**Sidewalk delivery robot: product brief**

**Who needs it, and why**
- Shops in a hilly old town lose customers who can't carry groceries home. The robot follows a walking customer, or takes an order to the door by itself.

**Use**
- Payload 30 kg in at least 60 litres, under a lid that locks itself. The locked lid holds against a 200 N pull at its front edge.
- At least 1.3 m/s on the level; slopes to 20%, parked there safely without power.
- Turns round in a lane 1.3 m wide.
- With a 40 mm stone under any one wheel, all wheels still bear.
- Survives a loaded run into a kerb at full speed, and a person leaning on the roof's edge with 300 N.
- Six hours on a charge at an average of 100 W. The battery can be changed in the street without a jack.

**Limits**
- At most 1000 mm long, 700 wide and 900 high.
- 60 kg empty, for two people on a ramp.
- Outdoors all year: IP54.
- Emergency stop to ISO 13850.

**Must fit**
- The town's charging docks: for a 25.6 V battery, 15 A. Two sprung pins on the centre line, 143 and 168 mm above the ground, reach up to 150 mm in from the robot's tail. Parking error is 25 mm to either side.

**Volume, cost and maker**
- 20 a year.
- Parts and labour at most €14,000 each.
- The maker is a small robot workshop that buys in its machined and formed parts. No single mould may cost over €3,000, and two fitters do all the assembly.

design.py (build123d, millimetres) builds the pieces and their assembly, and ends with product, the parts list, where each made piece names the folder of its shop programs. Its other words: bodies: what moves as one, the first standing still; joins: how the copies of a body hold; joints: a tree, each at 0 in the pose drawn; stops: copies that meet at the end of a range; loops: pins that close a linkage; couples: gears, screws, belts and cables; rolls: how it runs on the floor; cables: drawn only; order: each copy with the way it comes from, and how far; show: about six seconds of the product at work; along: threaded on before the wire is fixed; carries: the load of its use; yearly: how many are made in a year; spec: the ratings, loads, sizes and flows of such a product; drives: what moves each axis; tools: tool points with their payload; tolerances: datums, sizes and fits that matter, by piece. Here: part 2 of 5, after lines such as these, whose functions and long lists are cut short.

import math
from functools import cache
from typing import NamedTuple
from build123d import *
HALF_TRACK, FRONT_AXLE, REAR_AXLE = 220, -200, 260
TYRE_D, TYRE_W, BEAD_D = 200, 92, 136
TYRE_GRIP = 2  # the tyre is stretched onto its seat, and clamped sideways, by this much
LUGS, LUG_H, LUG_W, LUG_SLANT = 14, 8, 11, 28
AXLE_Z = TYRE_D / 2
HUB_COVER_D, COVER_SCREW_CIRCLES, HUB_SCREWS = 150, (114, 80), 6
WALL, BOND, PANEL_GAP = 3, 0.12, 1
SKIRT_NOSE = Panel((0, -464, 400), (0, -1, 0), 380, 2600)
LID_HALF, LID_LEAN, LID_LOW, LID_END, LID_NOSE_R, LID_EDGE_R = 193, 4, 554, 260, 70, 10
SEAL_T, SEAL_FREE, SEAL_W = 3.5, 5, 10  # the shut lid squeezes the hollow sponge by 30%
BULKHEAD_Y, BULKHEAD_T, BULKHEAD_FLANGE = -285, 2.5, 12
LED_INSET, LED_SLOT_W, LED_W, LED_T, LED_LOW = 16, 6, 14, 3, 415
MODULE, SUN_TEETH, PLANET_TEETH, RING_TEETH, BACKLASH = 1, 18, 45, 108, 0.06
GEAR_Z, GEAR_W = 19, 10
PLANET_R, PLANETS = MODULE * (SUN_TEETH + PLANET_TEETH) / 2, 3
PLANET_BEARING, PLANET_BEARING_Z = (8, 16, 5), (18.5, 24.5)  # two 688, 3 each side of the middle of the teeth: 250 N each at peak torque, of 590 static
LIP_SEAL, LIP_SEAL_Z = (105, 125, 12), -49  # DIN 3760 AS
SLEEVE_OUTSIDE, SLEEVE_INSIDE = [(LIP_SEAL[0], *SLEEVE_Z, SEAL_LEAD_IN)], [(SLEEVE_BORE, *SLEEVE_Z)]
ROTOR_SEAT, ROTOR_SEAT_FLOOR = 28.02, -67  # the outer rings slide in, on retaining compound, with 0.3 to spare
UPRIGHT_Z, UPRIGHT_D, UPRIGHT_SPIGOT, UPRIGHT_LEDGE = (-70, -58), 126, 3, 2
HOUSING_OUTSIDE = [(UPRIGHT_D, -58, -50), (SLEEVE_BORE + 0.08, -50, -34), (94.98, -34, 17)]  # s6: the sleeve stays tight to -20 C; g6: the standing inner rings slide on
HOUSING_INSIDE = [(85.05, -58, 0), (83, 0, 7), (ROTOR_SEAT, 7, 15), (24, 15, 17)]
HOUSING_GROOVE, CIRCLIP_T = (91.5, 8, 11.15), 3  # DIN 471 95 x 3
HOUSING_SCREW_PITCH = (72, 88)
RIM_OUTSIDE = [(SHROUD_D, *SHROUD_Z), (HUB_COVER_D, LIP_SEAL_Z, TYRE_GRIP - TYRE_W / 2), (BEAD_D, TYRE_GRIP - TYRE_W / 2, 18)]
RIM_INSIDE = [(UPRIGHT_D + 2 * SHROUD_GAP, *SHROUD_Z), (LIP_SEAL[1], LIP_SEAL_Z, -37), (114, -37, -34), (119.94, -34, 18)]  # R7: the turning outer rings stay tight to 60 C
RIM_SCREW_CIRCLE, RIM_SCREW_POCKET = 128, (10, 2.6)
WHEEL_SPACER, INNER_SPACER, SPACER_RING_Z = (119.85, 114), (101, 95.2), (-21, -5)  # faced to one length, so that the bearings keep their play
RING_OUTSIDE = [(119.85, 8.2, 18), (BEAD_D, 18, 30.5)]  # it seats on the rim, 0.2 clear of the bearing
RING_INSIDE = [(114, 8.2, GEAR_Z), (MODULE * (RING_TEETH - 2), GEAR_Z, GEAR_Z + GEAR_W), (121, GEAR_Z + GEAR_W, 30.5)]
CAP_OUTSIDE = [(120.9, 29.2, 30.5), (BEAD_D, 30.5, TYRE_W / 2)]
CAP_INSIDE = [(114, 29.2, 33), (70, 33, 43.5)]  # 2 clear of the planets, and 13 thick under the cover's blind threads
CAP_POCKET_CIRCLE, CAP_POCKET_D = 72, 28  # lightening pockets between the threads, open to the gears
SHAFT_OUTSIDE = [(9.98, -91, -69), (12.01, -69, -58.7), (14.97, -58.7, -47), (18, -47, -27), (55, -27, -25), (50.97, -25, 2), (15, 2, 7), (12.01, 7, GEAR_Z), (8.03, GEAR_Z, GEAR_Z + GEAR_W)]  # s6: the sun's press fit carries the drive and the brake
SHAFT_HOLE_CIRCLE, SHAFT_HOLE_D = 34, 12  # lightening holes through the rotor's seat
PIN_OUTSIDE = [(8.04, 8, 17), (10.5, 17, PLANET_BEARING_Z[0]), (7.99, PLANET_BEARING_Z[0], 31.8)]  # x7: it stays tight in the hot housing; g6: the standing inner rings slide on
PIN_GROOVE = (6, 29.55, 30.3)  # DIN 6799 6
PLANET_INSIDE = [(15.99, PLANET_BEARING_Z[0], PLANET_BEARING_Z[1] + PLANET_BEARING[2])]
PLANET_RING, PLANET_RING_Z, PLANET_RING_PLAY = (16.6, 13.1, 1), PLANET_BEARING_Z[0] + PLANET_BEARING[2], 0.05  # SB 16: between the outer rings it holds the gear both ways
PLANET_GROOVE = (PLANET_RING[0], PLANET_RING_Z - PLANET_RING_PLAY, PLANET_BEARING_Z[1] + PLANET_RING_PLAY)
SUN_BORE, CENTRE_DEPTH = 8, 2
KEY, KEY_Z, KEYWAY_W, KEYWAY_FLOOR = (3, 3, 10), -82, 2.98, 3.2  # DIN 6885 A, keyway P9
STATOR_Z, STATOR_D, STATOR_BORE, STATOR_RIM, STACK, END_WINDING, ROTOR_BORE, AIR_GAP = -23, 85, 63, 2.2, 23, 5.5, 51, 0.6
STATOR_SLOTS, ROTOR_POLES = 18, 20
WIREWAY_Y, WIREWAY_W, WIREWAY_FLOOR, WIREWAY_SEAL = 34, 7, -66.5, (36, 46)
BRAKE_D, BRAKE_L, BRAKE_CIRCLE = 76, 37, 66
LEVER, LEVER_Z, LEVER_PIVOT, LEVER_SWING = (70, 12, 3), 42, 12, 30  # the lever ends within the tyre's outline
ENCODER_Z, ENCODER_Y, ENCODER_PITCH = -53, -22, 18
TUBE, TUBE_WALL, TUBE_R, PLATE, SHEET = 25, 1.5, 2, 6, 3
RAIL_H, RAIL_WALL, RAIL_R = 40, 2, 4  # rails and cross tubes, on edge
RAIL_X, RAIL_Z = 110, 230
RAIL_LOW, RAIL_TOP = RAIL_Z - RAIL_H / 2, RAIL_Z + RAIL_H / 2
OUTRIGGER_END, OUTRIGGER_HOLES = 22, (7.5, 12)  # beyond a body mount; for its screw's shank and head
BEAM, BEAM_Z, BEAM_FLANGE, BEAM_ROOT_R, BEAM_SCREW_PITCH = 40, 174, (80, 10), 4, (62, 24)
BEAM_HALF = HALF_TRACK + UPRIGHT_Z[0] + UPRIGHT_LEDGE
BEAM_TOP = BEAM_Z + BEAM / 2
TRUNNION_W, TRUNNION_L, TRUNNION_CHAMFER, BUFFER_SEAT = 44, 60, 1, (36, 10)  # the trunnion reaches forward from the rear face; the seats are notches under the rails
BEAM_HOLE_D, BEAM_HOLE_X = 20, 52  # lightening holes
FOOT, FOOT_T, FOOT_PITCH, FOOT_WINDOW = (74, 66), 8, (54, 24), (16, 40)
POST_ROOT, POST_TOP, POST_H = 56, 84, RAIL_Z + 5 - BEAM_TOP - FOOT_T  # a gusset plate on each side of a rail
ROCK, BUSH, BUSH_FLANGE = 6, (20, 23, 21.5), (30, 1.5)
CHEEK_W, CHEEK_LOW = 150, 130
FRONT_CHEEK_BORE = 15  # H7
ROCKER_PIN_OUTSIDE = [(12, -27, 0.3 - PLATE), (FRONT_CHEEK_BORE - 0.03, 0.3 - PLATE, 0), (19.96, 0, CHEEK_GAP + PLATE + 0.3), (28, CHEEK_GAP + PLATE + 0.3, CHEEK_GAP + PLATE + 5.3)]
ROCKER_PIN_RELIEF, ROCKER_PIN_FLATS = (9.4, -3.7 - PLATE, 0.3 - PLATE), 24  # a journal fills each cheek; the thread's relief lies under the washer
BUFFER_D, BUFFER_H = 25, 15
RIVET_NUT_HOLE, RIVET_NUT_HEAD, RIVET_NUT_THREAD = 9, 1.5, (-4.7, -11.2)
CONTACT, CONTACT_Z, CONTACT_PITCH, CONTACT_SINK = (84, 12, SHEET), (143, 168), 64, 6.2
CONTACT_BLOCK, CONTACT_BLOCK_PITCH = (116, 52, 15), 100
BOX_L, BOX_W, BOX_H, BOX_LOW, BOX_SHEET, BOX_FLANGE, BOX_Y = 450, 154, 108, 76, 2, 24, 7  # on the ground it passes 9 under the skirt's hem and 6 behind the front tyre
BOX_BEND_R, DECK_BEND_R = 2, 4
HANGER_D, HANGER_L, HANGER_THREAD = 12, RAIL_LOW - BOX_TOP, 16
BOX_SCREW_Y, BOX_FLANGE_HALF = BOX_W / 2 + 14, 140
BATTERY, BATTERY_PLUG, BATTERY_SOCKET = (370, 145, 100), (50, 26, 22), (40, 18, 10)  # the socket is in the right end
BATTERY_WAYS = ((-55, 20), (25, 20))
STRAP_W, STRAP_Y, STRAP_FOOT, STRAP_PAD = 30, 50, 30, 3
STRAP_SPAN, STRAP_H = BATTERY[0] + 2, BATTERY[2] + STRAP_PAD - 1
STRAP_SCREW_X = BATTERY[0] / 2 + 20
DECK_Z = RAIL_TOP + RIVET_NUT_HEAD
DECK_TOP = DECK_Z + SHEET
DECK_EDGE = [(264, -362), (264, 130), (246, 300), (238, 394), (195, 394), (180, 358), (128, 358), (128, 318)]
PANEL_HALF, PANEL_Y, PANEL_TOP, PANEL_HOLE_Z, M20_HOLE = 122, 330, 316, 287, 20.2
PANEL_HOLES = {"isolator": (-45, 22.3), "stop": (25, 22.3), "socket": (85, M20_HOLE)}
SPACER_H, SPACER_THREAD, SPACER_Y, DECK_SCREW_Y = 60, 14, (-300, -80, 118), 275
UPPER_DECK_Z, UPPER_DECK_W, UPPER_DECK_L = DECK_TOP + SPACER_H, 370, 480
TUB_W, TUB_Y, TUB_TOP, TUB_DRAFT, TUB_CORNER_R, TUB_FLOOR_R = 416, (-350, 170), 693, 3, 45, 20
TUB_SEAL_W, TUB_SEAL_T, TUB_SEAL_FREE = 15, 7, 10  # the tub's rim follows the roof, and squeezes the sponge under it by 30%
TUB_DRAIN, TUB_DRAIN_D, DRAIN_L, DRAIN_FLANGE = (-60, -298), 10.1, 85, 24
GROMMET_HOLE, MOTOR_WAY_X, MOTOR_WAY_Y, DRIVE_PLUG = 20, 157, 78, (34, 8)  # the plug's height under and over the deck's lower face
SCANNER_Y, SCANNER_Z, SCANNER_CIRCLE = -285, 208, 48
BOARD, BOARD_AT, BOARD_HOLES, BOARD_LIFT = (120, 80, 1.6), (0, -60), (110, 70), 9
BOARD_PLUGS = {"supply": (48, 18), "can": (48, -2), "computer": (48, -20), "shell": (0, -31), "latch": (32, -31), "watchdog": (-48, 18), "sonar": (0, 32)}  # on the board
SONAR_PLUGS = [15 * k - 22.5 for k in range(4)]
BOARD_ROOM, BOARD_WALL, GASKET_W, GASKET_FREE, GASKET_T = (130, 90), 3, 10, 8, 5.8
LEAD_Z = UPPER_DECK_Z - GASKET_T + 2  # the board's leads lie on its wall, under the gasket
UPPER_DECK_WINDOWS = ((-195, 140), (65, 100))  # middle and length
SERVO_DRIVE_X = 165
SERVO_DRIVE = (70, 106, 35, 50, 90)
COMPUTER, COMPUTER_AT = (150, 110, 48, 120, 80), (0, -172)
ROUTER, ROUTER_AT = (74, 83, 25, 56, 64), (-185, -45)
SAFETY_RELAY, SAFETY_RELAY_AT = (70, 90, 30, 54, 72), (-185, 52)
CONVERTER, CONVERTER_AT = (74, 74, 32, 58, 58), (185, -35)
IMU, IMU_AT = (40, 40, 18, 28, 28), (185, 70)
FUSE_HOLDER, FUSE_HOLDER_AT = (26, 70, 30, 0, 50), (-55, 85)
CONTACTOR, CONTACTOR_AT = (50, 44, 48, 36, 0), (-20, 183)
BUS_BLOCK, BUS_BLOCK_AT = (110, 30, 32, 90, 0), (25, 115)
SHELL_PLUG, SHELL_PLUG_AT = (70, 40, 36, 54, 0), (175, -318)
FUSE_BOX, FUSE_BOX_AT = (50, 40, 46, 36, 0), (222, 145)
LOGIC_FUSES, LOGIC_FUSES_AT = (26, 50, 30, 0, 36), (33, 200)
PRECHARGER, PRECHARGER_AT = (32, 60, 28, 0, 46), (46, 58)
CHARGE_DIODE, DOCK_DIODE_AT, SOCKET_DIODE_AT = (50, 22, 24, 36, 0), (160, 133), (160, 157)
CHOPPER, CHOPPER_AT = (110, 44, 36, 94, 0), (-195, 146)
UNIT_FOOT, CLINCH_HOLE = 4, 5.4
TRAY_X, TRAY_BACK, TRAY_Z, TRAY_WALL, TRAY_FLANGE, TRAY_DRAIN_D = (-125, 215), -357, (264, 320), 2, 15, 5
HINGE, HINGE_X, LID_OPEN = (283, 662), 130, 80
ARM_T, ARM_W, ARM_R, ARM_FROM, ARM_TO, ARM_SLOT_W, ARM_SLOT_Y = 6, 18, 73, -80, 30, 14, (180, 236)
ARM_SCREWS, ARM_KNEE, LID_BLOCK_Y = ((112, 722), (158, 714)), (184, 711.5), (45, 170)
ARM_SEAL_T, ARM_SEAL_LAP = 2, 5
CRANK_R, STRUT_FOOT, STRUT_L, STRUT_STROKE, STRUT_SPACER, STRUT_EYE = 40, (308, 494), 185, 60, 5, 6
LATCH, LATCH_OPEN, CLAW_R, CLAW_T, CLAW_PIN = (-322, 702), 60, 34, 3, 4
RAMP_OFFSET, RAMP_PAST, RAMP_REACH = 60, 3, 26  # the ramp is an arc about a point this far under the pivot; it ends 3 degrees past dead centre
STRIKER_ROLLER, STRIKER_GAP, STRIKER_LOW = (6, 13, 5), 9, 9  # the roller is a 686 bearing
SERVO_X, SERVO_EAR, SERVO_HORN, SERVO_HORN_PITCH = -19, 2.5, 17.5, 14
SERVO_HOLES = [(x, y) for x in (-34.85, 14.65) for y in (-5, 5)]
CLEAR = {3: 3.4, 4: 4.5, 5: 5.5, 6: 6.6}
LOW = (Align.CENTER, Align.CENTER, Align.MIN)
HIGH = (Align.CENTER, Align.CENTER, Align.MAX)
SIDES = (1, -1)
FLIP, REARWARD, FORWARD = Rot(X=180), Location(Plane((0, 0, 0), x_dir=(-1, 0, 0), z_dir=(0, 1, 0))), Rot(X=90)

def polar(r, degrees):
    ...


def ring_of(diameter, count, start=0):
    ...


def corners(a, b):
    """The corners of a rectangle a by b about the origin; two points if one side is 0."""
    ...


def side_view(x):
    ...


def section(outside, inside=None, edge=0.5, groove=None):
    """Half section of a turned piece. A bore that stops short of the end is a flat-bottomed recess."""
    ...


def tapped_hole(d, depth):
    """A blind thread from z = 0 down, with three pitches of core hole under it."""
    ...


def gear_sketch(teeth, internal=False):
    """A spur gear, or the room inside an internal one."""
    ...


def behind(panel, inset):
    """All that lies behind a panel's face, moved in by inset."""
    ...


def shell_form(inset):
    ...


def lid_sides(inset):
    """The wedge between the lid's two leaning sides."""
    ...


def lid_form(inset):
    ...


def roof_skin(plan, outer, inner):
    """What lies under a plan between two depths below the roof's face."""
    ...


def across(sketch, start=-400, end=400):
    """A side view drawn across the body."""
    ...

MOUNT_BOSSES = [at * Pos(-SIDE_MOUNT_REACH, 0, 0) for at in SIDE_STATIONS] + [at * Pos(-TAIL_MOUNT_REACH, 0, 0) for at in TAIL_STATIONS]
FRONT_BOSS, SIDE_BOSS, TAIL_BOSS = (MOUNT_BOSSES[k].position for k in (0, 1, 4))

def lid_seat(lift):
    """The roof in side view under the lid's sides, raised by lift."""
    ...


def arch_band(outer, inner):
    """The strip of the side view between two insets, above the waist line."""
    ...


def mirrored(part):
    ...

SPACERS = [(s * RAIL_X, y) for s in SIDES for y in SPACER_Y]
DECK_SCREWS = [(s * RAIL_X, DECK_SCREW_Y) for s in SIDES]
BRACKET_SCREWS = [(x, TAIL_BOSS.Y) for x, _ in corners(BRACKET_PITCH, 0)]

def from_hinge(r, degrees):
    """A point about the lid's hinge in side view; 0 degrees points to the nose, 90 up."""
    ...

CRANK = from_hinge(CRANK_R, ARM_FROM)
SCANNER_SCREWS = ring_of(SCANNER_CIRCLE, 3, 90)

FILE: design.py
def make_scanner_mount():
    with BuildPart() as mount:
        with BuildSketch():
            Circle(SCANNER_CIRCLE / 2 + 1.5)
            Circle(SCANNER_CIRCLE / 2 - 1.5, mode=Mode.SUBTRACT)
            with Locations(*SCANNER_SCREWS):
                Circle(6)
                Circle(CLEAR[4] / 2, mode=Mode.SUBTRACT)
        extrude(amount=DECK_Z - SCANNER_Z)
    return mount.part


def make_harness_tray():
    """A trough bonded into the skirt's nose, in which the shell's service loop lies."""
    (left, right), (low, top), t = TRAY_X, TRAY_Z, TRAY_WALL
    middle, length, depth, forward = (left + right) / 2, right - left, TRAY_BACK - SKIRT_NOSE.crest[1], (Align.CENTER, Align.MAX, Align.MIN)
    with BuildPart() as room:
        with Locations((middle, TRAY_BACK - t, low + t)):
            Box(length - 2 * t, depth, top - low, align=forward)
        add(behind(SKIRT_NOSE, WALL + t), mode=Mode.INTERSECT)
    with BuildPart() as tray:
        with Locations((middle, TRAY_BACK, low)):
            Box(length, depth, top - low, align=forward)
        add(behind(SKIRT_NOSE, WALL + BOND), mode=Mode.INTERSECT)
        add(room.part, mode=Mode.SUBTRACT)
        with Locations((middle, TRAY_BACK - 2 * t, low + TRAY_FLANGE)):  # the skirt itself is the front wall
            Box(length - 2 * TRAY_FLANGE, depth, top - low, align=forward, mode=Mode.SUBTRACT)
        with BuildSketch(Plane.XZ.offset(-TRAY_BACK)):  # the leads come in from the shell plug
            with Locations((SHELL_PLUG_AT[0], low + 2 * t)):
                RectangleRounded(SHELL_PLUG[0] - 4, 2 * (top - low), 4, align=(Align.CENTER, Align.MIN))
        extrude(amount=2 * t, mode=Mode.SUBTRACT)
        with Locations(*[(x, TRAY_BACK - 4 * TRAY_FLANGE, low) for x in (left + TRAY_FLANGE, middle, right - TRAY_FLANGE)]):
            Hole(TRAY_DRAIN_D / 2, 2 * t)
    return tray.part


def board_surround(width):
    with BuildSketch() as surround:
        RectangleRounded(BOARD_ROOM[0] + 2 * width, BOARD_ROOM[1] + 2 * width, 6 + width)
        RectangleRounded(*BOARD_ROOM, 6, mode=Mode.SUBTRACT)
    return surround.sketch


def make_board_housing():
    """A wall round the body board; the deck is its floor and the upper deck its lid."""
    top = SPACER_H - GASKET_T
    with BuildPart() as housing:
        extrude(board_surround(BOARD_WALL), top)
        with BuildSketch(Plane.XY.offset(top)):
            add(board_surround(GASKET_W))
        extrude(amount=-4)
    return housing.part


CONTACT_MIDDLE = sum(CONTACT_Z) / 2
CONTACT_SCREWS = [(x, z - CONTACT_MIDDLE) for z in CONTACT_Z for x, _ in corners(CONTACT_PITCH, 0)]


def make_contact_block():
    with BuildPart() as block:
        with BuildSketch():
            RectangleRounded(*CONTACT_BLOCK[:2], 5)
            with Locations(*corners(CONTACT_BLOCK_PITCH, 0)):
                Circle(CLEAR[5] / 2, mode=Mode.SUBTRACT)
        extrude(amount=CONTACT_BLOCK[2])
        with Locations((0, BEAM_Z - CONTACT_MIDDLE)):  # room for the rocker pin's head
            Cylinder(16, 7, align=LOW, mode=Mode.SUBTRACT)
        with Locations(*[(*at, CONTACT_BLOCK[2]) for at in CONTACT_SCREWS]):
            Hole(1.15, 9)
    return block.part


# ======== Wheel drive

RIM_SCREWS = ring_of(RIM_SCREW_CIRCLE, HUB_SCREWS)
COVER_SCREWS = ring_of(COVER_SCREW_CIRCLES[0], HUB_SCREWS, 30) + ring_of(COVER_SCREW_CIRCLES[1], HUB_SCREWS)
SHAFT_HOLES = ring_of(SHAFT_HOLE_CIRCLE, 6)
HOUSING_SCREWS = corners(*HOUSING_SCREW_PITCH)
PLANET_PINS = ring_of(2 * PLANET_R, PLANETS)
BRAKE_SCREWS = ring_of(BRAKE_CIRCLE, 3, 30)
ENCODER_SCREWS = [(x, ENCODER_Y) for x, _ in corners(ENCODER_PITCH, 0)]
UPRIGHT_SCREWS = [(x, y + BEAM_Z - AXLE_Z) for x, y in corners(*BEAM_SCREW_PITCH)]
CAP_POCKETS = ring_of(CAP_POCKET_CIRCLE, HUB_SCREWS, 180 / HUB_SCREWS)
RIM_THREAD, BRAKE_THREAD, ENCODER_THREAD, COVER_THREAD = 11, 9.5, 8, 8.2


def make_hub_cover():
    with BuildPart() as cover:
        with BuildSketch():
            Circle(HUB_COVER_D / 2)
            with Locations(*COVER_SCREWS):
                Circle(CLEAR[4] / 2, mode=Mode.SUBTRACT)
        extrude(amount=SHEET)
    return cover.part


def make_rim():
    with BuildPart() as rim:
        revolve(section(RIM_OUTSIDE, RIM_INSIDE))
        with Locations(*[(*at, RIM_OUTSIDE[-1][2]) for at in RIM_SCREWS]):
            add(tapped_hole(4, RIM_THREAD), mode=Mode.SUBTRACT)
    return rim.part


def spacer_ring(size):
    outside, inside = size
    with BuildPart() as spacer:
        revolve(section([(outside, *SPACER_RING_Z)], [(inside, *SPACER_RING_Z)], 0.5))
    return spacer.part


def make_bearing_spacer():
    return spacer_ring(WHEEL_SPACER)


def make_inner_spacer():
    return spacer_ring(INNER_SPACER)


def make_end_cap():
    """It shuts the gearbox with screws of its own, and the hub cover's threads are blind, so that cover and tyre come off without opening it."""
    pocket_d, pocket_depth = RIM_SCREW_POCKET
    with BuildPart() as cap:
        revolve(section(CAP_OUTSIDE, CAP_INSIDE))
        with Locations(*[(*at, CAP_INSIDE[-1][2]) for at in CAP_POCKETS]):
            Cylinder(CAP_POCKET_D / 2, TYRE_W, align=HIGH, mode=Mode.SUBTRACT)
        with Locations(*[(*at, TYRE_W / 2) for at in RIM_SCREWS]):
            CounterBoreHole(CLEAR[4] / 2, pocket_d / 2, pocket_depth)
        with Locations(*[(*at, TYRE_W / 2) for at in COVER_SCREWS]):
            add(tapped_hole(4, COVER_THREAD), mode=Mode.SUBTRACT)
    return cap.part


def make_motor_housing():
    with BuildPart() as housing:
        revolve(section(HOUSING_OUTSIDE, HOUSING_INSIDE, groove=HOUSING_GROOVE))
        with Locations(*[(*at, HOUSING_OUTSIDE[0][1]) for at in HOUSING_SCREWS]):
            Hole(2.5, 10)  # M5
        with Locations(*[(*at, HOUSING_OUTSIDE[-1][2]) for at in PLANET_PINS]):
            Hole(PLANET_BEARING[0] / 2, 12)
    return housing.part


def make_seal_sleeve():
    """The hardened, plunge-ground land that the lip seal runs on."""
    with BuildPart() as sleeve:
        revolve(section(SLEEVE_OUTSIDE, SLEEVE_INSIDE, 0.3))
    return sleeve.part


def make_rotor_shaft():
    with BuildPart() as shaft:
        revolve(section(SHAFT_OUTSIDE, edge=0.4))
        with BuildSketch(Plane.XZ.offset(-KEYWAY_FLOOR)):
            with Locations((0, KEY_Z)):
                SlotOverall(KEY[2], KEYWAY_W, rotation=90)
        extrude(amount=-KEY[1], mode=Mode.SUBTRACT)
        with Locations(*SHAFT_HOLES):
            Hole(SHAFT_HOLE_D / 2)
        with Locations(Pos(0, 0, SHAFT_OUTSIDE[0][1]), Pos(0, 0, SHAFT_OUTSIDE[-1][2]) * FLIP):  # centres for grinding
            Cone(CENTRE_DEPTH * math.tan(math.radians(30)), 0, CENTRE_DEPTH, align=LOW, mode=Mode.SUBTRACT)
    return shaft.part


def make_planet_pin():
    with BuildPart() as pin:
        revolve(section(PIN_OUTSIDE, edge=0.3, groove=PIN_GROOVE))
    return pin.part


def gear_blank(teeth, inside):
    return [(MODULE * (teeth + 2), *inside[0][1:])]


SUN_INSIDE = [(SUN_BORE, GEAR_Z, GEAR_Z + GEAR_W)]


def spur_gear(teeth, inside):
    _, back, front = inside[0]
    with BuildPart() as gear:
        revolve(section(gear_blank(teeth, inside), inside, 0.3))
        with BuildSketch(Plane.XY.offset(back)):
            add(gear_sketch(teeth))
        extrude(amount=front - back, mode=Mode.INTERSECT)
    return gear.part


def make_sun_gear():
    return spur_gear(SUN_TEETH, SUN_INSIDE)


def make_planet_gear():
    groove_d, start, end = PLANET_GROOVE
    with BuildPart() as planet:
        add(spur_gear(PLANET_TEETH, PLANET_INSIDE))
        with Locations((0, 0, start)):
            Cylinder(groove_d / 2, end - start, align=LOW, mode=Mode.SUBTRACT)
    return planet.part


def make_ring_gear():
    with BuildPart() as ring:
        revolve(section(RING_OUTSIDE, RING_INSIDE, 0.3))
        with BuildSketch(Plane.XY.offset(GEAR_Z - 1)):
            add(gear_sketch(RING_TEETH, internal=True))
        extrude(amount=GEAR_W + 2, mode=Mode.SUBTRACT)
        with Locations(*RIM_SCREWS):
            Hole(CLEAR[4] / 2)
    return ring.part


def upright_outline():
    with BuildSketch() as outline:
        Circle(UPRIGHT_D / 2)
        Rectangle(BEAM_FLANGE[0], BEAM_TOP - AXLE_Z, align=(Align.CENTER, Align.MIN))
        fillet(outline.vertices().group_by(Axis.Y)[-2], 10)
        fillet(outline.vertices().group_by(Axis.Y)[-1], 4)
    return outline.sketch


SPIGOT_D = HOUSING_INSIDE[0][0] - 0.05


def make_upright():
    back, face = UPRIGHT_Z
    with BuildPart() as upright:
        with BuildSketch(Plane.XY.offset(back)):
            add(upright_outline())
        extrude(amount=face - back)
        with Locations((0, 0, face)):
            Cylinder(SPIGOT_D / 2, UPRIGHT_SPIGOT, align=LOW)
        chamfer(upright.edges().sort_by(Axis.Z)[-1], 0.4)
        with Locations((0, 0, face + UPRIGHT_SPIGOT)):
            CounterBoreHole(HOUSING_INSIDE[-1][0] / 2, ROTOR_SEAT / 2, face + UPRIGHT_SPIGOT - ROTOR_SEAT_FLOOR)
        with Locations((0, WIREWAY_Y, WIREWAY_FLOOR)):
            Box(UPRIGHT_D, WIREWAY_W, 20, align=LOW, mode=Mode.SUBTRACT)
        with Locations((0, BEAM_Z - BEAM / 2 - AXLE_Z, back)):  # the beam sits on this ledge
            Box(UPRIGHT_D, 2 * BEAM, UPRIGHT_LEDGE, align=(Align.CENTER, Align.MIN, Align.MIN), mode=Mode.SUBTRACT)
        for places, d in ((UPRIGHT_SCREWS, 6), (HOUSING_SCREWS, CLEAR[5])):  # M6 for the beam
            with Locations(*[(*at, face) for at in places]):
                Hole(d / 2)
        with Locations(*[Pos(*at, back) * FLIP for at in BRAKE_SCREWS]):
            add(tapped_hole(4, BRAKE_THREAD), mode=Mode.SUBTRACT)
        with Locations(*[(*at, face + UPRIGHT_SPIGOT) for at in ENCODER_SCREWS]):
            add(tapped_hole(3, ENCODER_THREAD), mode=Mode.SUBTRACT)
    return upright.part


# ======== Frame and axles

FOOT_SCREWS = [(s * RAIL_X + x, y) for s in SIDES for x, y in corners(*FOOT_PITCH)]
BUFFER_HOLES, BUFFER_FLOOR, BEAM_THREAD = corners(2 * RAIL_X, 0), BEAM / 2 - BUFFER_SEAT[1], 14  # the front beam takes the feet, the rear one the buffers
RAIL_FRONT, RAIL_END = FRONT_BOSS.Y + TUBE / 2, TAIL_BOSS.Y - TUBE / 2
RAIL_TOP_HOLES = (*SPACER_Y, DECK_SCREW_Y)
CROSS_L, VENT = 2 * RAIL_X - TUBE, 4
BAR_Z = DECK_Z - TUBE / 2  # bars and outriggers lie level with the rivet nuts' heads, so that the deck rests on them
FRONT_BAR_HALF, OUTRIGGER_TIP, TAIL_BAR_HALF = (round(boss.X) + OUTRIGGER_END for boss in (FRONT_BOSS, SIDE_BOSS, TAIL_BOSS))
OUTRIGGER_ROOT = RAIL_X + TUBE / 2
RAIL_CAP_H = BAR_Z - TUBE / 2 - RAIL_LOW


def make_axle_beam():
    """A flange at each end takes a wheel drive by four screws from inboard. The long trunnion holds the rear axle against yaw."""
    width, thickness = BEAM_FLANGE
    with BuildPart() as beam:
        Box(2 * BEAM_HALF, BEAM, BEAM)
        with Locations(*corners(2 * BEAM_HALF - thickness, 0)):
            Box(thickness, width, BEAM)
        with Locations((0, (BEAM - TRUNNION_L) / 2)):
            Box(TRUNNION_W, TRUNNION_L, BEAM)
        fillet(beam.edges().filter_by(Axis.Z).filter_by(lambda e: abs(e.center().Y) < BEAM / 2 + 1), BEAM_ROOT_R)
        with Locations(Rot(X=90)):
            Hole(BUSH[1] / 2)
        chamfer(beam.edges(Select.LAST).filter_by(GeomType.CIRCLE), TRUNNION_CHAMFER)
        with BuildSketch(Plane.XZ):
            with Locations(*[(x, BEAM / 2) for x, _ in BUFFER_HOLES]):
                RectangleRounded(BUFFER_SEAT[0], 2 * BUFFER_SEAT[1], BEAM_ROOT_R)
            with Locations(*corners(2 * BEAM_HOLE_X, 0)):
                Circle(BEAM_HOLE_D / 2)
        extrude(amount=BEAM, both=True, mode=Mode.SUBTRACT)
        with Locations(*[(*at, BEAM / 2) for at in FOOT_SCREWS], *[(*at, BUFFER_FLOOR) for at in BUFFER_HOLES]):
            add(tapped_hole(6, BEAM_THREAD), mode=Mode.SUBTRACT)
        with Locations(*[Pos(0, *at) * Rot(Y=90) for at in corners(*BEAM_SCREW_PITCH)]):
            with Locations(*[(0, 0, s * BEAM_HALF) for s in SIDES]):
                Hole(CLEAR[6] / 2, 2 * thickness)
    return beam.part


def frame_tube(plane, length, height=TUBE, wall=TUBE_WALL, r=TUBE_R):
    with BuildPart() as tube:
        with BuildSketch(plane):
            RectangleRounded(TUBE, height, r)
            RectangleRounded(TUBE - 2 * wall, height - 2 * wall, r - wall, mode=Mode.SUBTRACT)
        extrude(amount=length)
    return tube.part


def mount_bar(start, end, mounts, rivet_nuts=()):
    """A tube along x under the body's mounts. The head of a mount's screw passes its lower wall and bears on its upper one."""
    shank, head = OUTRIGGER_HOLES
    with BuildPart() as bar:
        add(frame_tube(Plane.YZ.offset(start), end - start))
        for places, z, d in ((mounts, TUBE / 2, shank), (mounts, -TUBE / 2, head), (rivet_nuts, -TUBE / 2, RIVET_NUT_HOLE)):
            for x in places:
                with Locations((x, 0, z)):
                    Hole(d / 2, 3)
    return bar.part


def make_front_bar():
    return mount_bar(-FRONT_BAR_HALF, FRONT_BAR_HALF, [s * FRONT_BOSS.X for s in SIDES])


def make_tail_bar():
    return mount_bar(-TAIL_BAR_HALF, TAIL_BAR_HALF, [s * TAIL_BOSS.X for s in SIDES], [x for x, _ in BRACKET_SCREWS])


def make_outrigger():
    return mount_bar(OUTRIGGER_ROOT, OUTRIGGER_TIP, [SIDE_BOSS.X])


def make_rail():
    with BuildPart() as rail:
        add(frame_tube(Plane.XZ.offset(-RAIL_END), RAIL_END - RAIL_FRONT, RAIL_H, RAIL_WALL, RAIL_R))
        with Locations(*[(0, y, RAIL_H / 2) for y in RAIL_TOP_HOLES]):
            Hole(RIVET_NUT_HOLE / 2, 3)
    return rail.part


def make_rail_cap():
    """It shuts the rail's end under the front or tail bar."""
    with BuildPart() as cap:
        with BuildSketch() as outline:
            Rectangle(TUBE, RAIL_CAP_H, align=(Align.CENTER, Align.MIN))
            fillet(outline.vertices().group_by(Axis.Y)[0], RAIL_R)
        extrude(amount=SHEET)
    return cap.part


def make_box_hanger():
    """Welded under a rail, it takes one of the battery box's screws."""
    with BuildPart() as hanger:
        Cylinder(HANGER_D / 2, HANGER_L, align=HIGH)
        add(tapped_hole(6, HANGER_THREAD), mode=Mode.SUBTRACT)
    return hanger.part


def make_cross_tube():
    with BuildPart() as tube:
        add(frame_tube(Plane.YZ.offset(-CROSS_L / 2), CROSS_L, RAIL_H, RAIL_WALL, RAIL_R))
        with Locations((0, 0, -RAIL_H / 2)):
            Hole(VENT / 2, 3)
    return tube.part


def make_axle_post():
    """A gusset that stands on the foot and laps the rail's side."""
    with BuildPart() as post:
        with BuildSketch() as outline:
            Polygon((-POST_ROOT / 2, 0), (POST_ROOT / 2, 0), (POST_TOP / 2, POST_H), (-POST_TOP / 2, POST_H), align=None)
            fillet(outline.vertices().group_by(Axis.Y)[-1], 5)
        extrude(amount=SHEET)
    return post.part


def make_axle_foot():
    with BuildPart() as foot:
        with BuildSketch():
            RectangleRounded(*FOOT, 14)
            RectangleRounded(*FOOT_WINDOW, 6, mode=Mode.SUBTRACT)
            with Locations(*corners(*FOOT_PITCH)):
                Circle(CLEAR[6] / 2, mode=Mode.SUBTRACT)
        extrude(amount=FOOT_T)
    return foot.part


def cheek(half_low, low, bore, threads=()):
    """A plate that hangs from a cross tube, drawn about the rocker's pin."""
    top, knee = RAIL_Z + 5 - BEAM_Z, RAIL_LOW - BEAM_Z
    with BuildPart() as plate:
        with BuildSketch() as outline:
            Polygon((-half_low, low), (half_low, low), (CHEEK_W / 2, knee), (CHEEK_W / 2, top), (-CHEEK_W / 2, top), (-CHEEK_W / 2, knee), align=None)
            fillet(outline.vertices(), 5)
            Circle(bore / 2, mode=Mode.SUBTRACT)
            for at in threads:
                with Locations(at):
                    Circle(2.5, mode=Mode.SUBTRACT)  # M5
        extrude(amount=PLATE)
    return plate.part


CHEEK_THREADS = [(x, CONTACT_MIDDLE - BEAM_Z) for x, _ in corners(CONTACT_BLOCK_PITCH, 0)]


def make_front_cheek():
    return cheek(25, -22, FRONT_CHEEK_BORE)


def make_rear_cheek():
    return cheek(CONTACT_BLOCK[0] / 2, CHEEK_LOW - BEAM_Z, BUSH[0], CHEEK_THREADS)


def make_rocker_pin():
    head = ROCKER_PIN_OUTSIDE[-1]
    with BuildPart() as pin:
        revolve(section(ROCKER_PIN_OUTSIDE, edge=1, groove=ROCKER_PIN_RELIEF))
        with Locations(*[(s * (ROCKER_PIN_FLATS / 2 + 5), 0, head[1]) for s in SIDES]):
            Box(10, head[0], head[2] - head[1], align=LOW, mode=Mode.SUBTRACT)
    return pin.part


def make_charge_contact():
    with BuildPart() as bar:
        with BuildSketch():
            RectangleRounded(*CONTACT[:2], 2)
        extrude(amount=CONTACT[2])
        with Locations(*[(*at, CONTACT[2]) for at in corners(CONTACT_PITCH, 0)]):
            CounterSinkHole(CLEAR[3] / 2, CONTACT_SINK / 2, counter_sink_angle=90)
    return bar.part


# ======== Sheet metal


def bent_strip(points, thickness, inside_r):
    """The section of a sheet bent along these points of its middle."""
    with BuildSketch() as strip:
        with BuildLine():
            middle = FilletPolyline(*points, radius=inside_r + thickness / 2)
        with BuildLine(mode=Mode.PRIVATE):
            sides = [Wire(middle.edges()).offset_2d(thickness / 2, side=side, closed=False) for side in (Side.LEFT, Side.RIGHT)]
        ends = [[side @ 0, side @ 1] for side in sides]
        caps = [Edge.make_line(a, min(ends[1], key=lambda b: (b - a).length)) for a in ends[0]]
        make_face([*sides[0].edges(), *sides[1].edges(), *caps])
    return strip.sketch


STRAP_SCREWS = corners(2 * STRAP_SCREW_X, 2 * STRAP_Y)
BOX_DRAINS, BOX_DRAIN_D = corners(BOX_L - 40, 0), 8
BOX_END_H = BOX_H - 8


def make_battery_box():
    t, half, top = BOX_SHEET, (BOX_W - BOX_SHEET) / 2, BOX_H - BOX_SHEET / 2
    lip, end = BOX_W / 2 + BOX_FLANGE, (BOX_L - t) / 2
    with BuildPart() as box:
        with BuildSketch(Plane.YZ):
            add(bent_strip([(-lip, top), (-half, top), (-half, t / 2), (half, t / 2), (half, top), (lip, top)], t, BOX_BEND_R))
        extrude(amount=BOX_L / 2 - 3 * t, both=True)
        with BuildSketch(Plane.XZ):
            add(bent_strip([(-end, BOX_END_H), (-end, t / 2), (end, t / 2), (end, BOX_END_H)], t, BOX_BEND_R))
        extrude(amount=BOX_W / 2 - 3 * t, both=True)
        with Locations(*[(s * (BOX_FLANGE_HALF + 50), 0, BOX_END_H) for s in SIDES]):  # the flanges pass between the tyres
            Box(100, 2 * lip, 20, align=LOW, mode=Mode.SUBTRACT)
        for places, d in ((corners(2 * RAIL_X, 2 * BOX_SCREW_Y), CLEAR[6]), (STRAP_SCREWS, CLEAR[5]), (BOX_DRAINS, BOX_DRAIN_D)):
            with Locations(*places):
                Hole(d / 2)
    return box.part


def make_battery_strap():
    t = BOX_SHEET
    leg, top = STRAP_SPAN / 2 + t / 2, STRAP_H + t / 2
    with BuildPart() as strap:
        with BuildSketch(Plane.XZ):
            add(bent_strip([(-leg - STRAP_FOOT, t / 2), (-leg, t / 2), (-leg, top), (leg, top), (leg, t / 2), (leg + STRAP_FOOT, t / 2)], t, BOX_BEND_R))
        extrude(amount=STRAP_W / 2, both=True)
        with Locations(*corners(2 * STRAP_SCREW_X, 0)):
            Hole(CLEAR[5] / 2)
    return strap.part


def unit_holes(unit):
    """A computer takes four screws, the smaller units two across their corners."""
    holes = corners(*unit[3:])
    return holes if unit is COMPUTER else [holes[0], holes[-1]]


WHEELS = {"front left": (1, FRONT_AXLE), "front right": (-1, FRONT_AXLE), "rear left": (1, REAR_AXLE), "rear right": (-1, REAR_AXLE)}
DRIVE_PLACES = [Pos(s * SERVO_DRIVE_X, y, DECK_TOP) * Rot(Z=90 - 90 * s) for s, y in WHEELS.values()]

DECK_UNITS = {"Computer": (COMPUTER, COMPUTER_AT), "Router": (ROUTER, ROUTER_AT), "Safety relay": (SAFETY_RELAY, SAFETY_RELAY_AT), "Converter": (CONVERTER, CONVERTER_AT), "Inertial unit": (IMU, IMU_AT),
              "Fuse holder": (FUSE_HOLDER, FUSE_HOLDER_AT), "Contactor": (CONTACTOR, CONTACTOR_AT), "Bus block": (BUS_BLOCK, BUS_BLOCK_AT), "Shell plug": (SHELL_PLUG, SHELL_PLUG_AT),
              "Fuse box": (FUSE_BOX, FUSE_BOX_AT), "Dock diode": (CHARGE_DIODE, DOCK_DIODE_AT), "Charge diode": (CHARGE_DIODE, SOCKET_DIODE_AT), "Brake chopper": (CHOPPER, CHOPPER_AT),
              "Logic fuse box": (LOGIC_FUSES, LOGIC_FUSES_AT), "Precharger": (PRECHARGER, PRECHARGER_AT)}
UNIT_SCREWS = [tuple((place * Pos(*at)).position)[:2] for place in DRIVE_PLACES for at in unit_holes(SERVO_DRIVE)] + [(x + dx, y + dy) for unit, (x, y) in DECK_UNITS.values() for dx, dy in unit_holes(unit)]
CHARGE_WAY, CAMERA_WAY = ((s * 82, 258) for s in SIDES)
MOTOR_WAYS = [(s * MOTOR_WAY_X, y + dy * MOTOR_WAY_Y) for s, y in WHEELS.values() for dy in SIDES]
GROMMETS = [*BATTERY_WAYS, CHARGE_WAY, CAMERA_WAY, (0, SCANNER_Y), TUB_DRAIN]
BOARD_POSTS = [(BOARD_AT[0] + x, BOARD_AT[1] + y) for x, y in corners(*BOARD_HOLES)]
STANDOFF_HOLE = 4.2


def deck_outline():
    """The deck's flat part with its holes, up to where the tail panel bends."""
    half = [*DECK_EDGE, (PANEL_HALF, DECK_EDGE[-1][1]), (PANEL_HALF, PANEL_Y - SHEET - DECK_BEND_R)]
    with BuildSketch() as deck:
        Polygon(*half, *[(-x, y) for x, y in half[::-1]], align=None)
        fillet(deck.vertices().filter_by(lambda v: abs(v.X) > PANEL_HALF + 1 and v.Y != DECK_EDGE[-1][1]), 10)
        fillet(deck.vertices().filter_by(lambda v: v.Y == DECK_EDGE[-1][1]), 2)
        bosses = [tuple(at.position)[:2] for at in MOUNT_BOSSES]
        scanner = [(x, SCANNER_Y + y) for x, y in SCANNER_SCREWS]
        for places, d in ((SPACERS + DECK_SCREWS + bosses, CLEAR[6]), (scanner, CLEAR[4]), (UNIT_SCREWS, CLINCH_HOLE), (GROMMETS, GROMMET_HOLE), (MOTOR_WAYS, M20_HOLE), (BOARD_POSTS, STANDOFF_HOLE)):
            with Locations(*places):
                Circle(d / 2, mode=Mode.SUBTRACT)
    return deck.sketch


def make_deck():
    with BuildPart() as deck:
        extrude(deck_outline(), SHEET)
        with BuildSketch(Plane.YZ):
            add(bent_strip([(PANEL_Y - 15, SHEET / 2), (PANEL_Y - SHEET / 2, SHEET / 2), (PANEL_Y - SHEET / 2, PANEL_TOP - DECK_Z)], SHEET, DECK_BEND_R))
        extrude(amount=PANEL_HALF, both=True)
        for x, d in PANEL_HOLES.values():
            with Locations(Pos(x, PANEL_Y, PANEL_HOLE_Z - DECK_Z) * Rot(X=-90)):
                Hole(d / 2, 2 * SHEET)
    return deck.part


def make_upper_deck():
    middle = sum(TUB_Y) / 2
    with BuildPart() as deck:
        with BuildSketch():
            with Locations((0, middle)):
                RectangleRounded(UPPER_DECK_W, UPPER_DECK_L, 25)
            for y, length in UPPER_DECK_WINDOWS:
                with Locations((0, y)):
                    RectangleRounded(130, length, 20, mode=Mode.SUBTRACT)
            with Locations(*SPACERS):
                Circle(CLEAR[6] / 2, mode=Mode.SUBTRACT)
            with Locations(TUB_DRAIN):
                Circle(DRAIN_FLANGE / 2 + 1, mode=Mode.SUBTRACT)
        extrude(amount=SHEET)
    return deck.part


ARM_PIVOT_HOLE = 6


def make_hinge_arm():
    """A swan neck, which reaches round the roof's edge to the lid."""
    elbow, neck = from_hinge(ARM_R, ARM_FROM), from_hinge(ARM_R, ARM_TO)
    with BuildPart() as arm:
        with BuildSketch():
            SlotArc(Edge.make_three_point_arc(elbow, from_hinge(ARM_R, 0), neck), ARM_W)
            for a, b in ((HINGE, elbow), (neck, ARM_KNEE), (ARM_KNEE, ARM_SCREWS[1]), ARM_SCREWS):
                SlotCenterPoint(((a[0] + b[0]) / 2, (a[1] + b[1]) / 2), b, ARM_W)
            for places, d in (([HINGE], ARM_PIVOT_HOLE), ([CRANK], 5), (ARM_SCREWS, CLEAR[5])):
                with Locations(*places):
                    Circle(d / 2, mode=Mode.SUBTRACT)
        extrude(amount=ARM_T)
    return arm.part


def make_latch_claw():
    """An eccentric arc draws the roller down by 4.5. It ends past dead centre, so that a pull on the lid holds the claw against its throat."""
    roller, centre = STRIKER_ROLLER[1] / 2, Vector(polar(-RAMP_OFFSET, 90 - RAMP_PAST))
    r, throat = (Vector(0, CLAW_R) - centre).length + roller + 0.05, -roller - 0.3
    ramp = [(y, centre.Y + math.sqrt(r * r - (y - centre.X) ** 2)) for y in (throat, RAMP_REACH / 2, RAMP_REACH)]
    with BuildPart() as claw:
        with BuildSketch() as outline:
            with BuildLine():
                ThreePointArc(*ramp)
                Polyline(ramp[-1], (RAMP_REACH + 3, 41), (14, 49), (-6, 51), (-18, 43), (-11, 0), (8, 0), (throat, 20), ramp[0])
            make_face()
            fillet(outline.vertices().filter_by(lambda v: v.Y > 1), 2)
            Circle(12)
            Circle(CLAW_PIN / 2 + 0.15, mode=Mode.SUBTRACT)
            with Locations(*corners(SERVO_HORN_PITCH, 0)):
                Circle(CLEAR[3] / 2, mode=Mode.SUBTRACT)
        extrude(amount=CLAW_T)
    return claw.part


def make_body_board():
    with BuildPart() as board:
        with BuildSketch():
            Rectangle(*BOARD[:2])
            with Locations(*corners(*BOARD_HOLES)):
                Circle(1.6, mode=Mode.SUBTRACT)
        extrude(amount=BOARD[2])
    return board.part


# ======== Bought parts: fasteners


def ring(outer, inner, start, end):
    with BuildPart() as part:
        with BuildSketch(Plane.XY.offset(start)):
            Circle(outer / 2)
            if inner:
                Circle(inner / 2, mode=Mode.SUBTRACT)
        extrude(amount=end - start)
    return part.part


def screw(shank, head, key, depth):
    """A shank of (diameter, length) steps under a head of this (radius, z) outline, with a hexagon socket."""
    z, points = 0, []
    for d, length in shank:
        points += [(d / 2, z), (d / 2, z - length)]
        z -= length
    with BuildPart() as part:
        with BuildSketch(Plane.XZ):
            Polygon((0, z), *points[::-1], *head, (0, head[-1][1]), align=None)
        revolve()
        with BuildSketch(Plane.XY.offset(head[-1][1])):
            RegularPolygon(key / 2, 6, major_radius=False)
        extrude(amount=-depth, mode=Mode.SUBTRACT)
    return part.part


@cache
def cap_screw(d, length):  # ISO 4762
    r = (1.5 * d + 1) / 2
    return screw([(d, length)], [(r, 0), (r, 0.9 * d), (r - 0.1 * d, d)], max(d - 1, 2.5), d / 2)


@cache
def button_screw(d, length):  # ISO 7380
    r, key = {3: (2.85, 2), 4: (3.8, 2.5), 5: (4.75, 3), 6: (5.25, 4)}[d]
    return screw([(d, length)], [(r, 0), (r, 0.1 * d), (0.8 * r, 0.35 * d), (0.5 * r, 0.55 * d)], key, 0.3 * d)


@cache
def shoulder_screw(shoulder, thread):
    return screw([(5.96, shoulder), (5, thread)], [(5, 0), (5, 4), (4.5, 4.5)], 3, 2.5)


def make_servo_screw():
    return screw([(3.5, 9.5)], [(3.5, 0), (3.5, 1.6), (2.4, 2.6)], 2, 1.5)


def make_contact_screw():
    return screw([(3, 8.5)], [(3, 1.5)], 2, 1.2)


def hex_nut(flats, bore, start, end):
    with BuildPart() as nut:
        with BuildSketch(Plane.XY.offset(start)):
            RegularPolygon(flats / 2, 6, major_radius=False)
            if bore:
                Circle(bore / 2, mode=Mode.SUBTRACT)
        extrude(amount=end - start)
    return nut.part


def lock_nut(d, flats, height):  # ISO 10511
    with BuildPart() as nut:
        add(hex_nut(flats, d, 0, 0.75 * height))
        add(ring(0.94 * flats, d, 0.75 * height, height))
    return nut.part


def make_rivet_nut():  # at its set length, without the fold behind the wall
    neck, end = RIVET_NUT_THREAD
    with BuildPart() as nut:
        with BuildSketch(Plane.XZ):
            Polygon((3, end), (4.45, end), (4.45, 0), (6.5, 0), (6.5, RIVET_NUT_HEAD), (3.6, RIVET_NUT_HEAD), (3.6, neck), (3, neck), align=None)
        revolve()
    return nut.part


def make_deck_spacer():
    with BuildPart() as spacer:
        add(hex_nut(10, 0, 0, SPACER_H))
        with Locations((0, 0, 0), (0, 0, SPACER_H)):
            Hole(3, SPACER_THREAD)
    return spacer.part


def make_clinch_nut():
    with BuildPart() as nut:
        add(ring(7.9, 4, 0, 2))
        add(ring(CLINCH_HOLE, 4, -0.9, 0))
    return nut.part


def make_tube_plug():
    inside = TUBE - 2 * TUBE_WALL + 0.1  # over its ribs, as the tube squeezes them
    with BuildPart() as plug:
        for size, height in ((TUBE, 4), (inside, -13)):
            with BuildSketch():
                RectangleRounded(size, size, TUBE_R)
            extrude(amount=height)
        Box(inside - 3.2, inside - 3.2, 13, align=HIGH, mode=Mode.SUBTRACT)
    return plug.part


def make_drain_tube():
    """Its flange is bonded under the tub, and its mouth lies flush with the floor."""
    with BuildPart() as tube:
        add(ring(10, 8, -DRAIN_L, 0))
        add(ring(DRAIN_FLANGE, 8, -WALL - 1.5, -WALL))
    return tube.part


def cable_clip(base, bore, height):
    with BuildPart() as clip:
        Box(base, base, 2.5, align=LOW)
        with BuildSketch(Plane.XZ):
            with Locations((0, height)):
                Circle(bore / 2 + 2.5)
                Circle(bore / 2, mode=Mode.SUBTRACT)
        extrude(amount=base / 5, both=True)
    return clip.part


def make_lead_hook():
    """The battery's plug hangs here while the box is out."""
    with BuildPart() as hook:
        with BuildSketch(Plane.XZ):
            add(bent_strip([(-7, 1), (26, 1), (26, 12), (10, 12)], 2, 4))
        extrude(amount=6, both=True)
        Hole(CLEAR[5] / 2)
    return hook.part


def make_board_gasket():
    """The sponge closes round each lead that lies on the wall."""
    leads = [(BOARD_PLUGS[name], way, d) for name, way, d in (("supply", 0, 4), ("can", 0, 3), ("watchdog", 180, 3), ("computer", 270, 3), ("latch", 270, 3), ("shell", 270, 4))]
    with BuildPart() as gasket:
        extrude(board_surround(GASKET_W), GASKET_FREE)
        for at, way, d in leads + [((x, BOARD_PLUGS["sonar"][1]), 90, 2.5) for x in SONAR_PLUGS]:
            with Locations(Pos(*at, LEAD_Z - UPPER_DECK_Z + GASKET_FREE) * Rot(Z=way) * Rot(Y=90)):
                Cylinder(d / 2, 40, align=LOW, mode=Mode.SUBTRACT)
    return gasket.part


def make_strap_pad():
    with BuildPart() as pad:
        Box(BATTERY[0] - 30, STRAP_W, STRAP_PAD, align=LOW)
    return pad.part


WIREWAY_Z = MOTOR_WAY_X - HALF_TRACK


def lead_seal(side, lead):
    """Sealant round a lead in one mouth of the upright's wireway."""
    start, end = WIREWAY_SEAL
    with BuildPart() as seal:
        with Locations((side * (start + end) / 2, WIREWAY_Y, WIREWAY_FLOOR)):
            Box(end - start, WIREWAY_W, UPRIGHT_Z[1] - WIREWAY_FLOOR, align=LOW)
        with Locations(Pos(0, WIREWAY_Y, WIREWAY_Z) * Rot(Y=90)):
            Cylinder(lead / 2, UPRIGHT_D, mode=Mode.SUBTRACT)
    return seal.part


def make_housing_circlip():
    r = HOUSING_GROOVE[0] / 2
    with BuildPart() as clip:
        with BuildSketch():
            with Locations((0, 1.8)):
                Circle(r + 6.8)
            with Locations((0, -r - 3.9)):
                RectangleRounded(24, 9.4, 2)
            Circle(r, mode=Mode.SUBTRACT)
            Rectangle(9.8, 2 * r, align=(Align.CENTER, Align.MAX), mode=Mode.SUBTRACT)
            with Locations(*[(s * 8.4, -r - 4.4) for s in SIDES]):
                Circle(1.75, mode=Mode.SUBTRACT)
        extrude(amount=CIRCLIP_T)
    return clip.part


def make_planet_clip():
    with BuildPart() as clip:
        with BuildSketch():
            Circle(6)
            Circle(PIN_GROOVE[0] / 2, mode=Mode.SUBTRACT)
            Rectangle(7, 5.26, align=(Align.MIN, Align.CENTER), mode=Mode.SUBTRACT)
        extrude(amount=0.7)
    return clip.part


def make_planet_ring():
    outer, inner, thickness = PLANET_RING
    with BuildPart() as clip:
        with BuildSketch():
            Circle(outer / 2)
            Circle(inner / 2, mode=Mode.SUBTRACT)
            Rectangle(outer, 3, align=(Align.MIN, Align.CENTER), mode=Mode.SUBTRACT)
        extrude(amount=thickness)
    return clip.part


def make_brake_key():
    with BuildPart() as key:
        with BuildSketch(Plane.XZ):
            SlotOverall(KEY[2], KEY[0], rotation=90)
        extrude(amount=-KEY[1])
    return key.part


# ======== Bought parts: drives and running gear


def make_tyre():
    r, half, bead = TYRE_D / 2, TYRE_W / 2, (BEAD_D - TYRE_GRIP) / 2

    def casing(top, half, shoulder):
        with BuildPart() as part:
            with BuildSketch(Plane.XZ) as side:
                with BuildLine():
                    Polyline((top - 4, -half), (bead, -half), (bead, half), (top - 4, half))
                    ThreePointArc((top - 4, half), (top, 0), (top - 4, -half))
                make_face()
                fillet(side.vertices().group_by(Axis.X)[-1], shoulder)
            revolve()
        return part.part

    lag = (half - 14) * math.tan(math.radians(LUG_SLANT))
    spine = [(-lag / 2 - 4, -5), (lag / 2 - 4, half - 16), (lag / 2, half)]
    with BuildPart() as tyre:
        for side in SIDES:
            with BuildSketch(*[Plane(Rot(Z=360 * (k + side / 4) / LUGS) * side_view(r - 3 * LUG_H)) for k in range(LUGS)]):
                Polygon(*[(y + side * LUG_W / 2, side * z) for y, z in spine], *[(y - side * LUG_W / 2, side * z) for y, z in spine[::-1]], align=None)
            extrude(amount=4 * LUG_H)
        add(casing(r, half - 1.5, 9), mode=Mode.INTERSECT)
        add(casing(r - LUG_H, half, 16))
    return tyre.part


def bearing_inner(size):
    bore, outside, width = size
    with BuildPart() as part:
        add(ring(bore + 0.32 * (outside - bore), bore, 0, width))
        chamfer(part.edges().filter_by(GeomType.CIRCLE).group_by(SortBy.RADIUS)[0], 0.3)
    return part.part


def bearing_outer(size):
    """The outer ring with the balls and their two seals."""
    bore, outside, width = size
    lip, land = bore + 0.32 * (outside - bore) + 0.4, outside - 0.27 * (outside - bore)
    with BuildPart() as part:
        add(ring(outside, land, 0, width))
        chamfer(part.edges().filter_by(GeomType.CIRCLE).group_by(SortBy.RADIUS)[-1], 0.3)
        add(ring(land, lip, 0.3, width - 0.3))
    return part.part


def make_lip_seal():
    inner, outer, width = LIP_SEAL[0] / 2, LIP_SEAL[1] / 2, LIP_SEAL[2]
    with BuildPart() as seal:
        with BuildSketch(Plane.XZ):
            Polygon((inner, 0), (outer, 0), (outer, width), (outer - 2, width), (outer - 2, 2), (inner + 4, 2), (inner + 3, 8), (inner + 1, 8), (inner, 6.5), (inner + 1.8, 2), (inner, 0.6), align=None)
        revolve()
    return seal.part


def make_stator():
    with BuildPart() as stack:
        add(ring(STATOR_D, STATOR_BORE, 0, STACK))
        with PolarLocations(STATOR_BORE / 2, STATOR_SLOTS):
            Box(2.4, 1.2, STACK, align=LOW, mode=Mode.SUBTRACT)
    return stack.part


def make_windings():
    """The end turns on both faces of the stack."""
    outer, inner = STATOR_D - 2 * STATOR_RIM, STATOR_BORE + 2.6
    with BuildPart() as windings:
        for z in (-END_WINDING, STACK):
            add(ring(outer, inner, z, z + END_WINDING))
        ends = windings.edges().filter_by(GeomType.CIRCLE).group_by(Axis.Z)
        chamfer(ends[0] + ends[-1], 0.3 * END_WINDING)
        with Locations((0, 0, -END_WINDING), (0, 0, STACK + END_WINDING)):
            with PolarLocations((outer + inner) / 4, STATOR_SLOTS):
                Box((outer - inner) / 2 + 2, 0.5 + STATOR_D / 150, 1.5 * END_WINDING, mode=Mode.SUBTRACT)
    return windings.part


def make_rotor():
    with BuildPart() as rotor:
        add(ring(STATOR_BORE - 2 * AIR_GAP, ROTOR_BORE, -2, STACK + 2))
        with Locations((0, 0, STACK / 2)):
            with PolarLocations(STATOR_BORE / 2 - AIR_GAP, ROTOR_POLES):
                Box(5.94, 0.5, STACK + 4, mode=Mode.SUBTRACT)
    return rotor.part


def make_brake_body():
    """A closed can round the disc. On its back is the release lever's pivot, between two stops."""
    _, width, thickness = LEVER
    with BuildPart() as body:
        Cylinder(BRAKE_D / 2, BRAKE_L, align=LOW)
        chamfer(body.edges().sort_by(Axis.Z)[-1], 1)
        for d, start, end in ((19, 0, 24), (58, 5, 10.6)):
            add(ring(d, 0, start, end), mode=Mode.SUBTRACT)
        with Locations(*ring_of(BRAKE_CIRCLE, 3, 90)):
            Hole(2.15)
        for d, start, end in ((36, BRAKE_L, LEVER_Z), (LEVER_PIVOT, LEVER_Z, LEVER_Z + thickness + 0.1), (18, LEVER_Z + thickness + 0.1, LEVER_Z + thickness + 1.5)):
            add(ring(d, 0, start, end))
        with BuildSketch(Plane.XY.offset(LEVER_Z)):
            Circle(18)
            Circle(LEVER_PIVOT, mode=Mode.SUBTRACT)
            for turn in (-LEVER_SWING, 0, LEVER_SWING):
                Rectangle(40, width, rotation=turn, mode=Mode.SUBTRACT)
        extrude(amount=thickness)
    return body.part


def make_brake_lever():
    """Level, the brake works. Lifted or pressed down, it latches the brake open, and the brake's switch keeps the drives off."""
    length, width, thickness = LEVER
    with BuildPart() as lever:
        with BuildSketch(Plane.XY.offset(LEVER_Z)):
            SlotCenterPoint((length / 2, 0), (length, 0), width)
            Circle(LEVER_PIVOT - 1)
            Circle(LEVER_PIVOT / 2 + 0.05, mode=Mode.SUBTRACT)
        extrude(amount=thickness)
    return lever.part


def make_brake_disc():
    with BuildPart() as disc:
        add(ring(57, 10, 5.2, 10.4))
        add(ring(18, 10, 5.2, 19))
        Box(KEY[0], 6.4, 20, align=(Align.CENTER, Align.MAX, Align.MIN), mode=Mode.SUBTRACT)
    return disc.part


def make_encoder_reader():
    with BuildPart() as reader:
        with Locations((0, ENCODER_Y, 0)):
            Box(ENCODER_PITCH + 8, 10, 4, align=LOW)
            Box(11, 10, 9, align=LOW)
        with Locations((0, ENCODER_Y + 5, 0)):
            Box(11, 3, 9, align=LOW)
        with Locations(*ENCODER_SCREWS):
            Hole(CLEAR[3] / 2)
    return reader.part


def make_rocker_bush():
    with BuildPart() as bush:
        add(ring(BUSH[1], BUSH[0], BUSH_FLANGE[1] - BUSH[2], 0))
        add(ring(BUSH_FLANGE[0], BUSH[0], 0, BUSH_FLANGE[1]))
    return bush.part


def make_buffer():
    with BuildPart() as buffer:
        Cylinder(BUFFER_D / 2, BUFFER_H, align=LOW)
        fillet(buffer.edges().sort_by(Axis.Z)[-1], 2)
        Cylinder(3, 12, align=HIGH)
    return buffer.part


def make_grommet():
    r, bore = GROMMET_HOLE / 2, 7.5
    with BuildPart() as grommet:
        with BuildSketch(Plane.XZ):
            Polygon((bore, 2), (r + 1.7, 2), (r + 2.5, 0), (r, 0), (r, -SHEET), (r + 0.8, -SHEET), (r - 1, -SHEET - 3), (bore, -SHEET - 3), align=None)
        revolve()
    return grommet.part


# ======== Bought parts: lid

STRUT_SHUT = math.dist(CRANK, STRUT_FOOT)
STRUT_TUBE_END = STRUT_STROKE + 46


def strut_end(d, length):
    """An eye at the origin with a round shank along x."""
    with BuildPart() as part:
        Cylinder(6, STRUT_EYE)
        Box(16, 8, STRUT_EYE, align=(Align.MIN, Align.CENTER, Align.CENTER))
        with BuildSketch(Plane.YZ.offset(16)):
            Circle(d / 2)
        extrude(amount=length - 16)
        Hole(3.05)
    return part.part


def make_strut_tube():
    with BuildPart() as tube:
        add(strut_end(15, STRUT_TUBE_END))
        with BuildSketch(Plane.YZ.offset(STRUT_TUBE_END)):
            Circle(3.03)
        extrude(amount=20 - STRUT_TUBE_END, mode=Mode.SUBTRACT)
    return tube.part


def make_strut_rod():
    return strut_end(6, STRUT_L - STRUT_STROKE - 23)


def make_servo_case():
    with BuildPart() as case:
        with BuildSketch(Plane.XY.offset(-26.7)):
            with Locations((-10.1, 0)):
                RectangleRounded(40.4, 20, 1)
        extrude(amount=36.7)
        with BuildSketch():
            with Locations((-10.1, 0)):
                RectangleRounded(54.5, 20, 1.6)
            with Locations(*SERVO_HOLES):
                Circle(2.2, mode=Mode.SUBTRACT)
        extrude(amount=SERVO_EAR)
        Cylinder(6.5, 11.6, align=LOW)
        with Locations((0, 0, 11.6)):
            Hole(3, 8)
    return case.part


def make_servo_output():
    with BuildPart() as output:
        add(ring(5.9, 0, 3.7, SERVO_HORN))
        add(ring(9, 0, 11.7, SERVO_HORN))
        add(ring(20, 0, SERVO_HORN - 3.5, SERVO_HORN))
        with Locations(*corners(SERVO_HORN_PITCH, 0)):
            Hole(1.5)
    return output.part


@cache
def make_left_lid_seal():  # the lid's seals are drawn without their hollow
    with BuildPart() as seal:
        with BuildSketch(Plane.YZ.offset(LID_HALF - 40)):
            add(lid_seat(SEAL_FREE))
            add(lid_seat(0), mode=Mode.SUBTRACT)
            with Locations((LID_END - SEAL_W - 1, LID_LOW)):
                Rectangle(800, 200, align=(Align.MAX, Align.MIN), mode=Mode.INTERSECT)
        extrude(amount=50)
        add(lid_sides(-2), mode=Mode.INTERSECT)
        add(lid_sides(SEAL_W - 2), mode=Mode.SUBTRACT)
    return seal.part


def make_right_lid_seal():
    return mirrored(make_left_lid_seal())


def make_front_seal():
    with BuildSketch() as plan:
        with Locations((0, BULKHEAD_Y)):
            Rectangle(2 * LID_HALF, SEAL_W)
    with BuildPart() as seal:
        add(roof_skin(plan.sketch, -SEAL_FREE, 0))
        add(lid_sides(SEAL_W - 2), mode=Mode.INTERSECT)
    return seal.part


def make_tub_seal():
    with BuildSketch() as band:
        for grow, mode in ((TUB_SEAL_W, Mode.ADD), (-TUB_SEAL_W, Mode.SUBTRACT)):
            size = grow - WALL - 1  # about the middle of the rim
            with Locations((0, sum(TUB_Y) / 2)):
                RectangleRounded(TUB_W + size, TUB_Y[1] - TUB_Y[0] + size, TUB_CORNER_R + size / 2, mode=mode)
    return roof_skin(band.sketch, WALL, WALL + TUB_SEAL_FREE)


@cache
def make_left_arm_seal():
    """Two lips on the roof that wipe the hinge arm and cover its slot."""
    start, end = ARM_SLOT_Y
    with BuildSketch() as lips:
        with Locations((HINGE_X, (start + end) / 2)):
            RectangleRounded(ARM_SLOT_W + 2 * ARM_SEAL_LAP, end - start + 2 * ARM_SEAL_LAP, 3)
        with Locations((HINGE_X, end)):
            Rectangle(ARM_T, 2 * (end - start), align=(Align.CENTER, Align.MAX), mode=Mode.SUBTRACT)
    return roof_skin(lips.sketch, -ARM_SEAL_T, 0)


def make_right_arm_seal():
    return mirrored(make_left_arm_seal())


def make_tail_seal():  # 12 thick when free, and drawn nearly as the lid squeezes it
    with BuildPart() as seal:
        with Locations((0, LID_END - SEAL_W / 2 - 1, 680)):
            Box(2 * LID_HALF, SEAL_W, 35, align=LOW)
        add(lid_form(WALL / 2), mode=Mode.INTERSECT)
        add(shell_form(0), mode=Mode.SUBTRACT)
    return seal.part


# ======== Bought parts: electrics


@cache
def make_left_led_strip():
    with BuildPart() as strip:
        add(across(arch_band(LED_INSET - LED_W / 2, LED_INSET + LED_W / 2), LID_HALF))
        split(bisect_by=Plane.XY.offset(LED_LOW))
        add(shell_form(WALL + BOND), mode=Mode.INTERSECT)
        add(shell_form(WALL + BOND + LED_T), mode=Mode.SUBTRACT)
    return strip.part


def make_right_led_strip():
    return mirrored(make_left_led_strip())


SCANNER_THREAD = 10


def unit_case(unit, fins=0, ports=()):
    """A cased unit with wells for its screws, cooling fins on top, and sockets (x, y, turn, width) let into its walls."""
    length, width, height = unit[:3]
    with BuildPart() as case:
        with BuildSketch():
            RectangleRounded(length, width, 3)
        extrude(amount=height)
        if fins:
            with Locations((0, 0, height)):
                with GridLocations((length - 8) / fins, 1, fins, 1):
                    Box((length - 8) / fins / 2, width, 12, mode=Mode.SUBTRACT)
        for x, y, turn, wide in ports:
            with Locations(Pos(x * length / 2, y * width / 2, height / 2) * Rot(Z=turn)):
                Box(wide, 2, height * 0.55, mode=Mode.SUBTRACT)
        with Locations(*[(*at, height) for at in unit_holes(unit)]):
            CounterBoreHole(CLEAR[4] / 2, 4.25, height - UNIT_FOOT)
    return case.part


def both_ends(wide):
    return [(0, s, 0, wide) for s in SIDES]
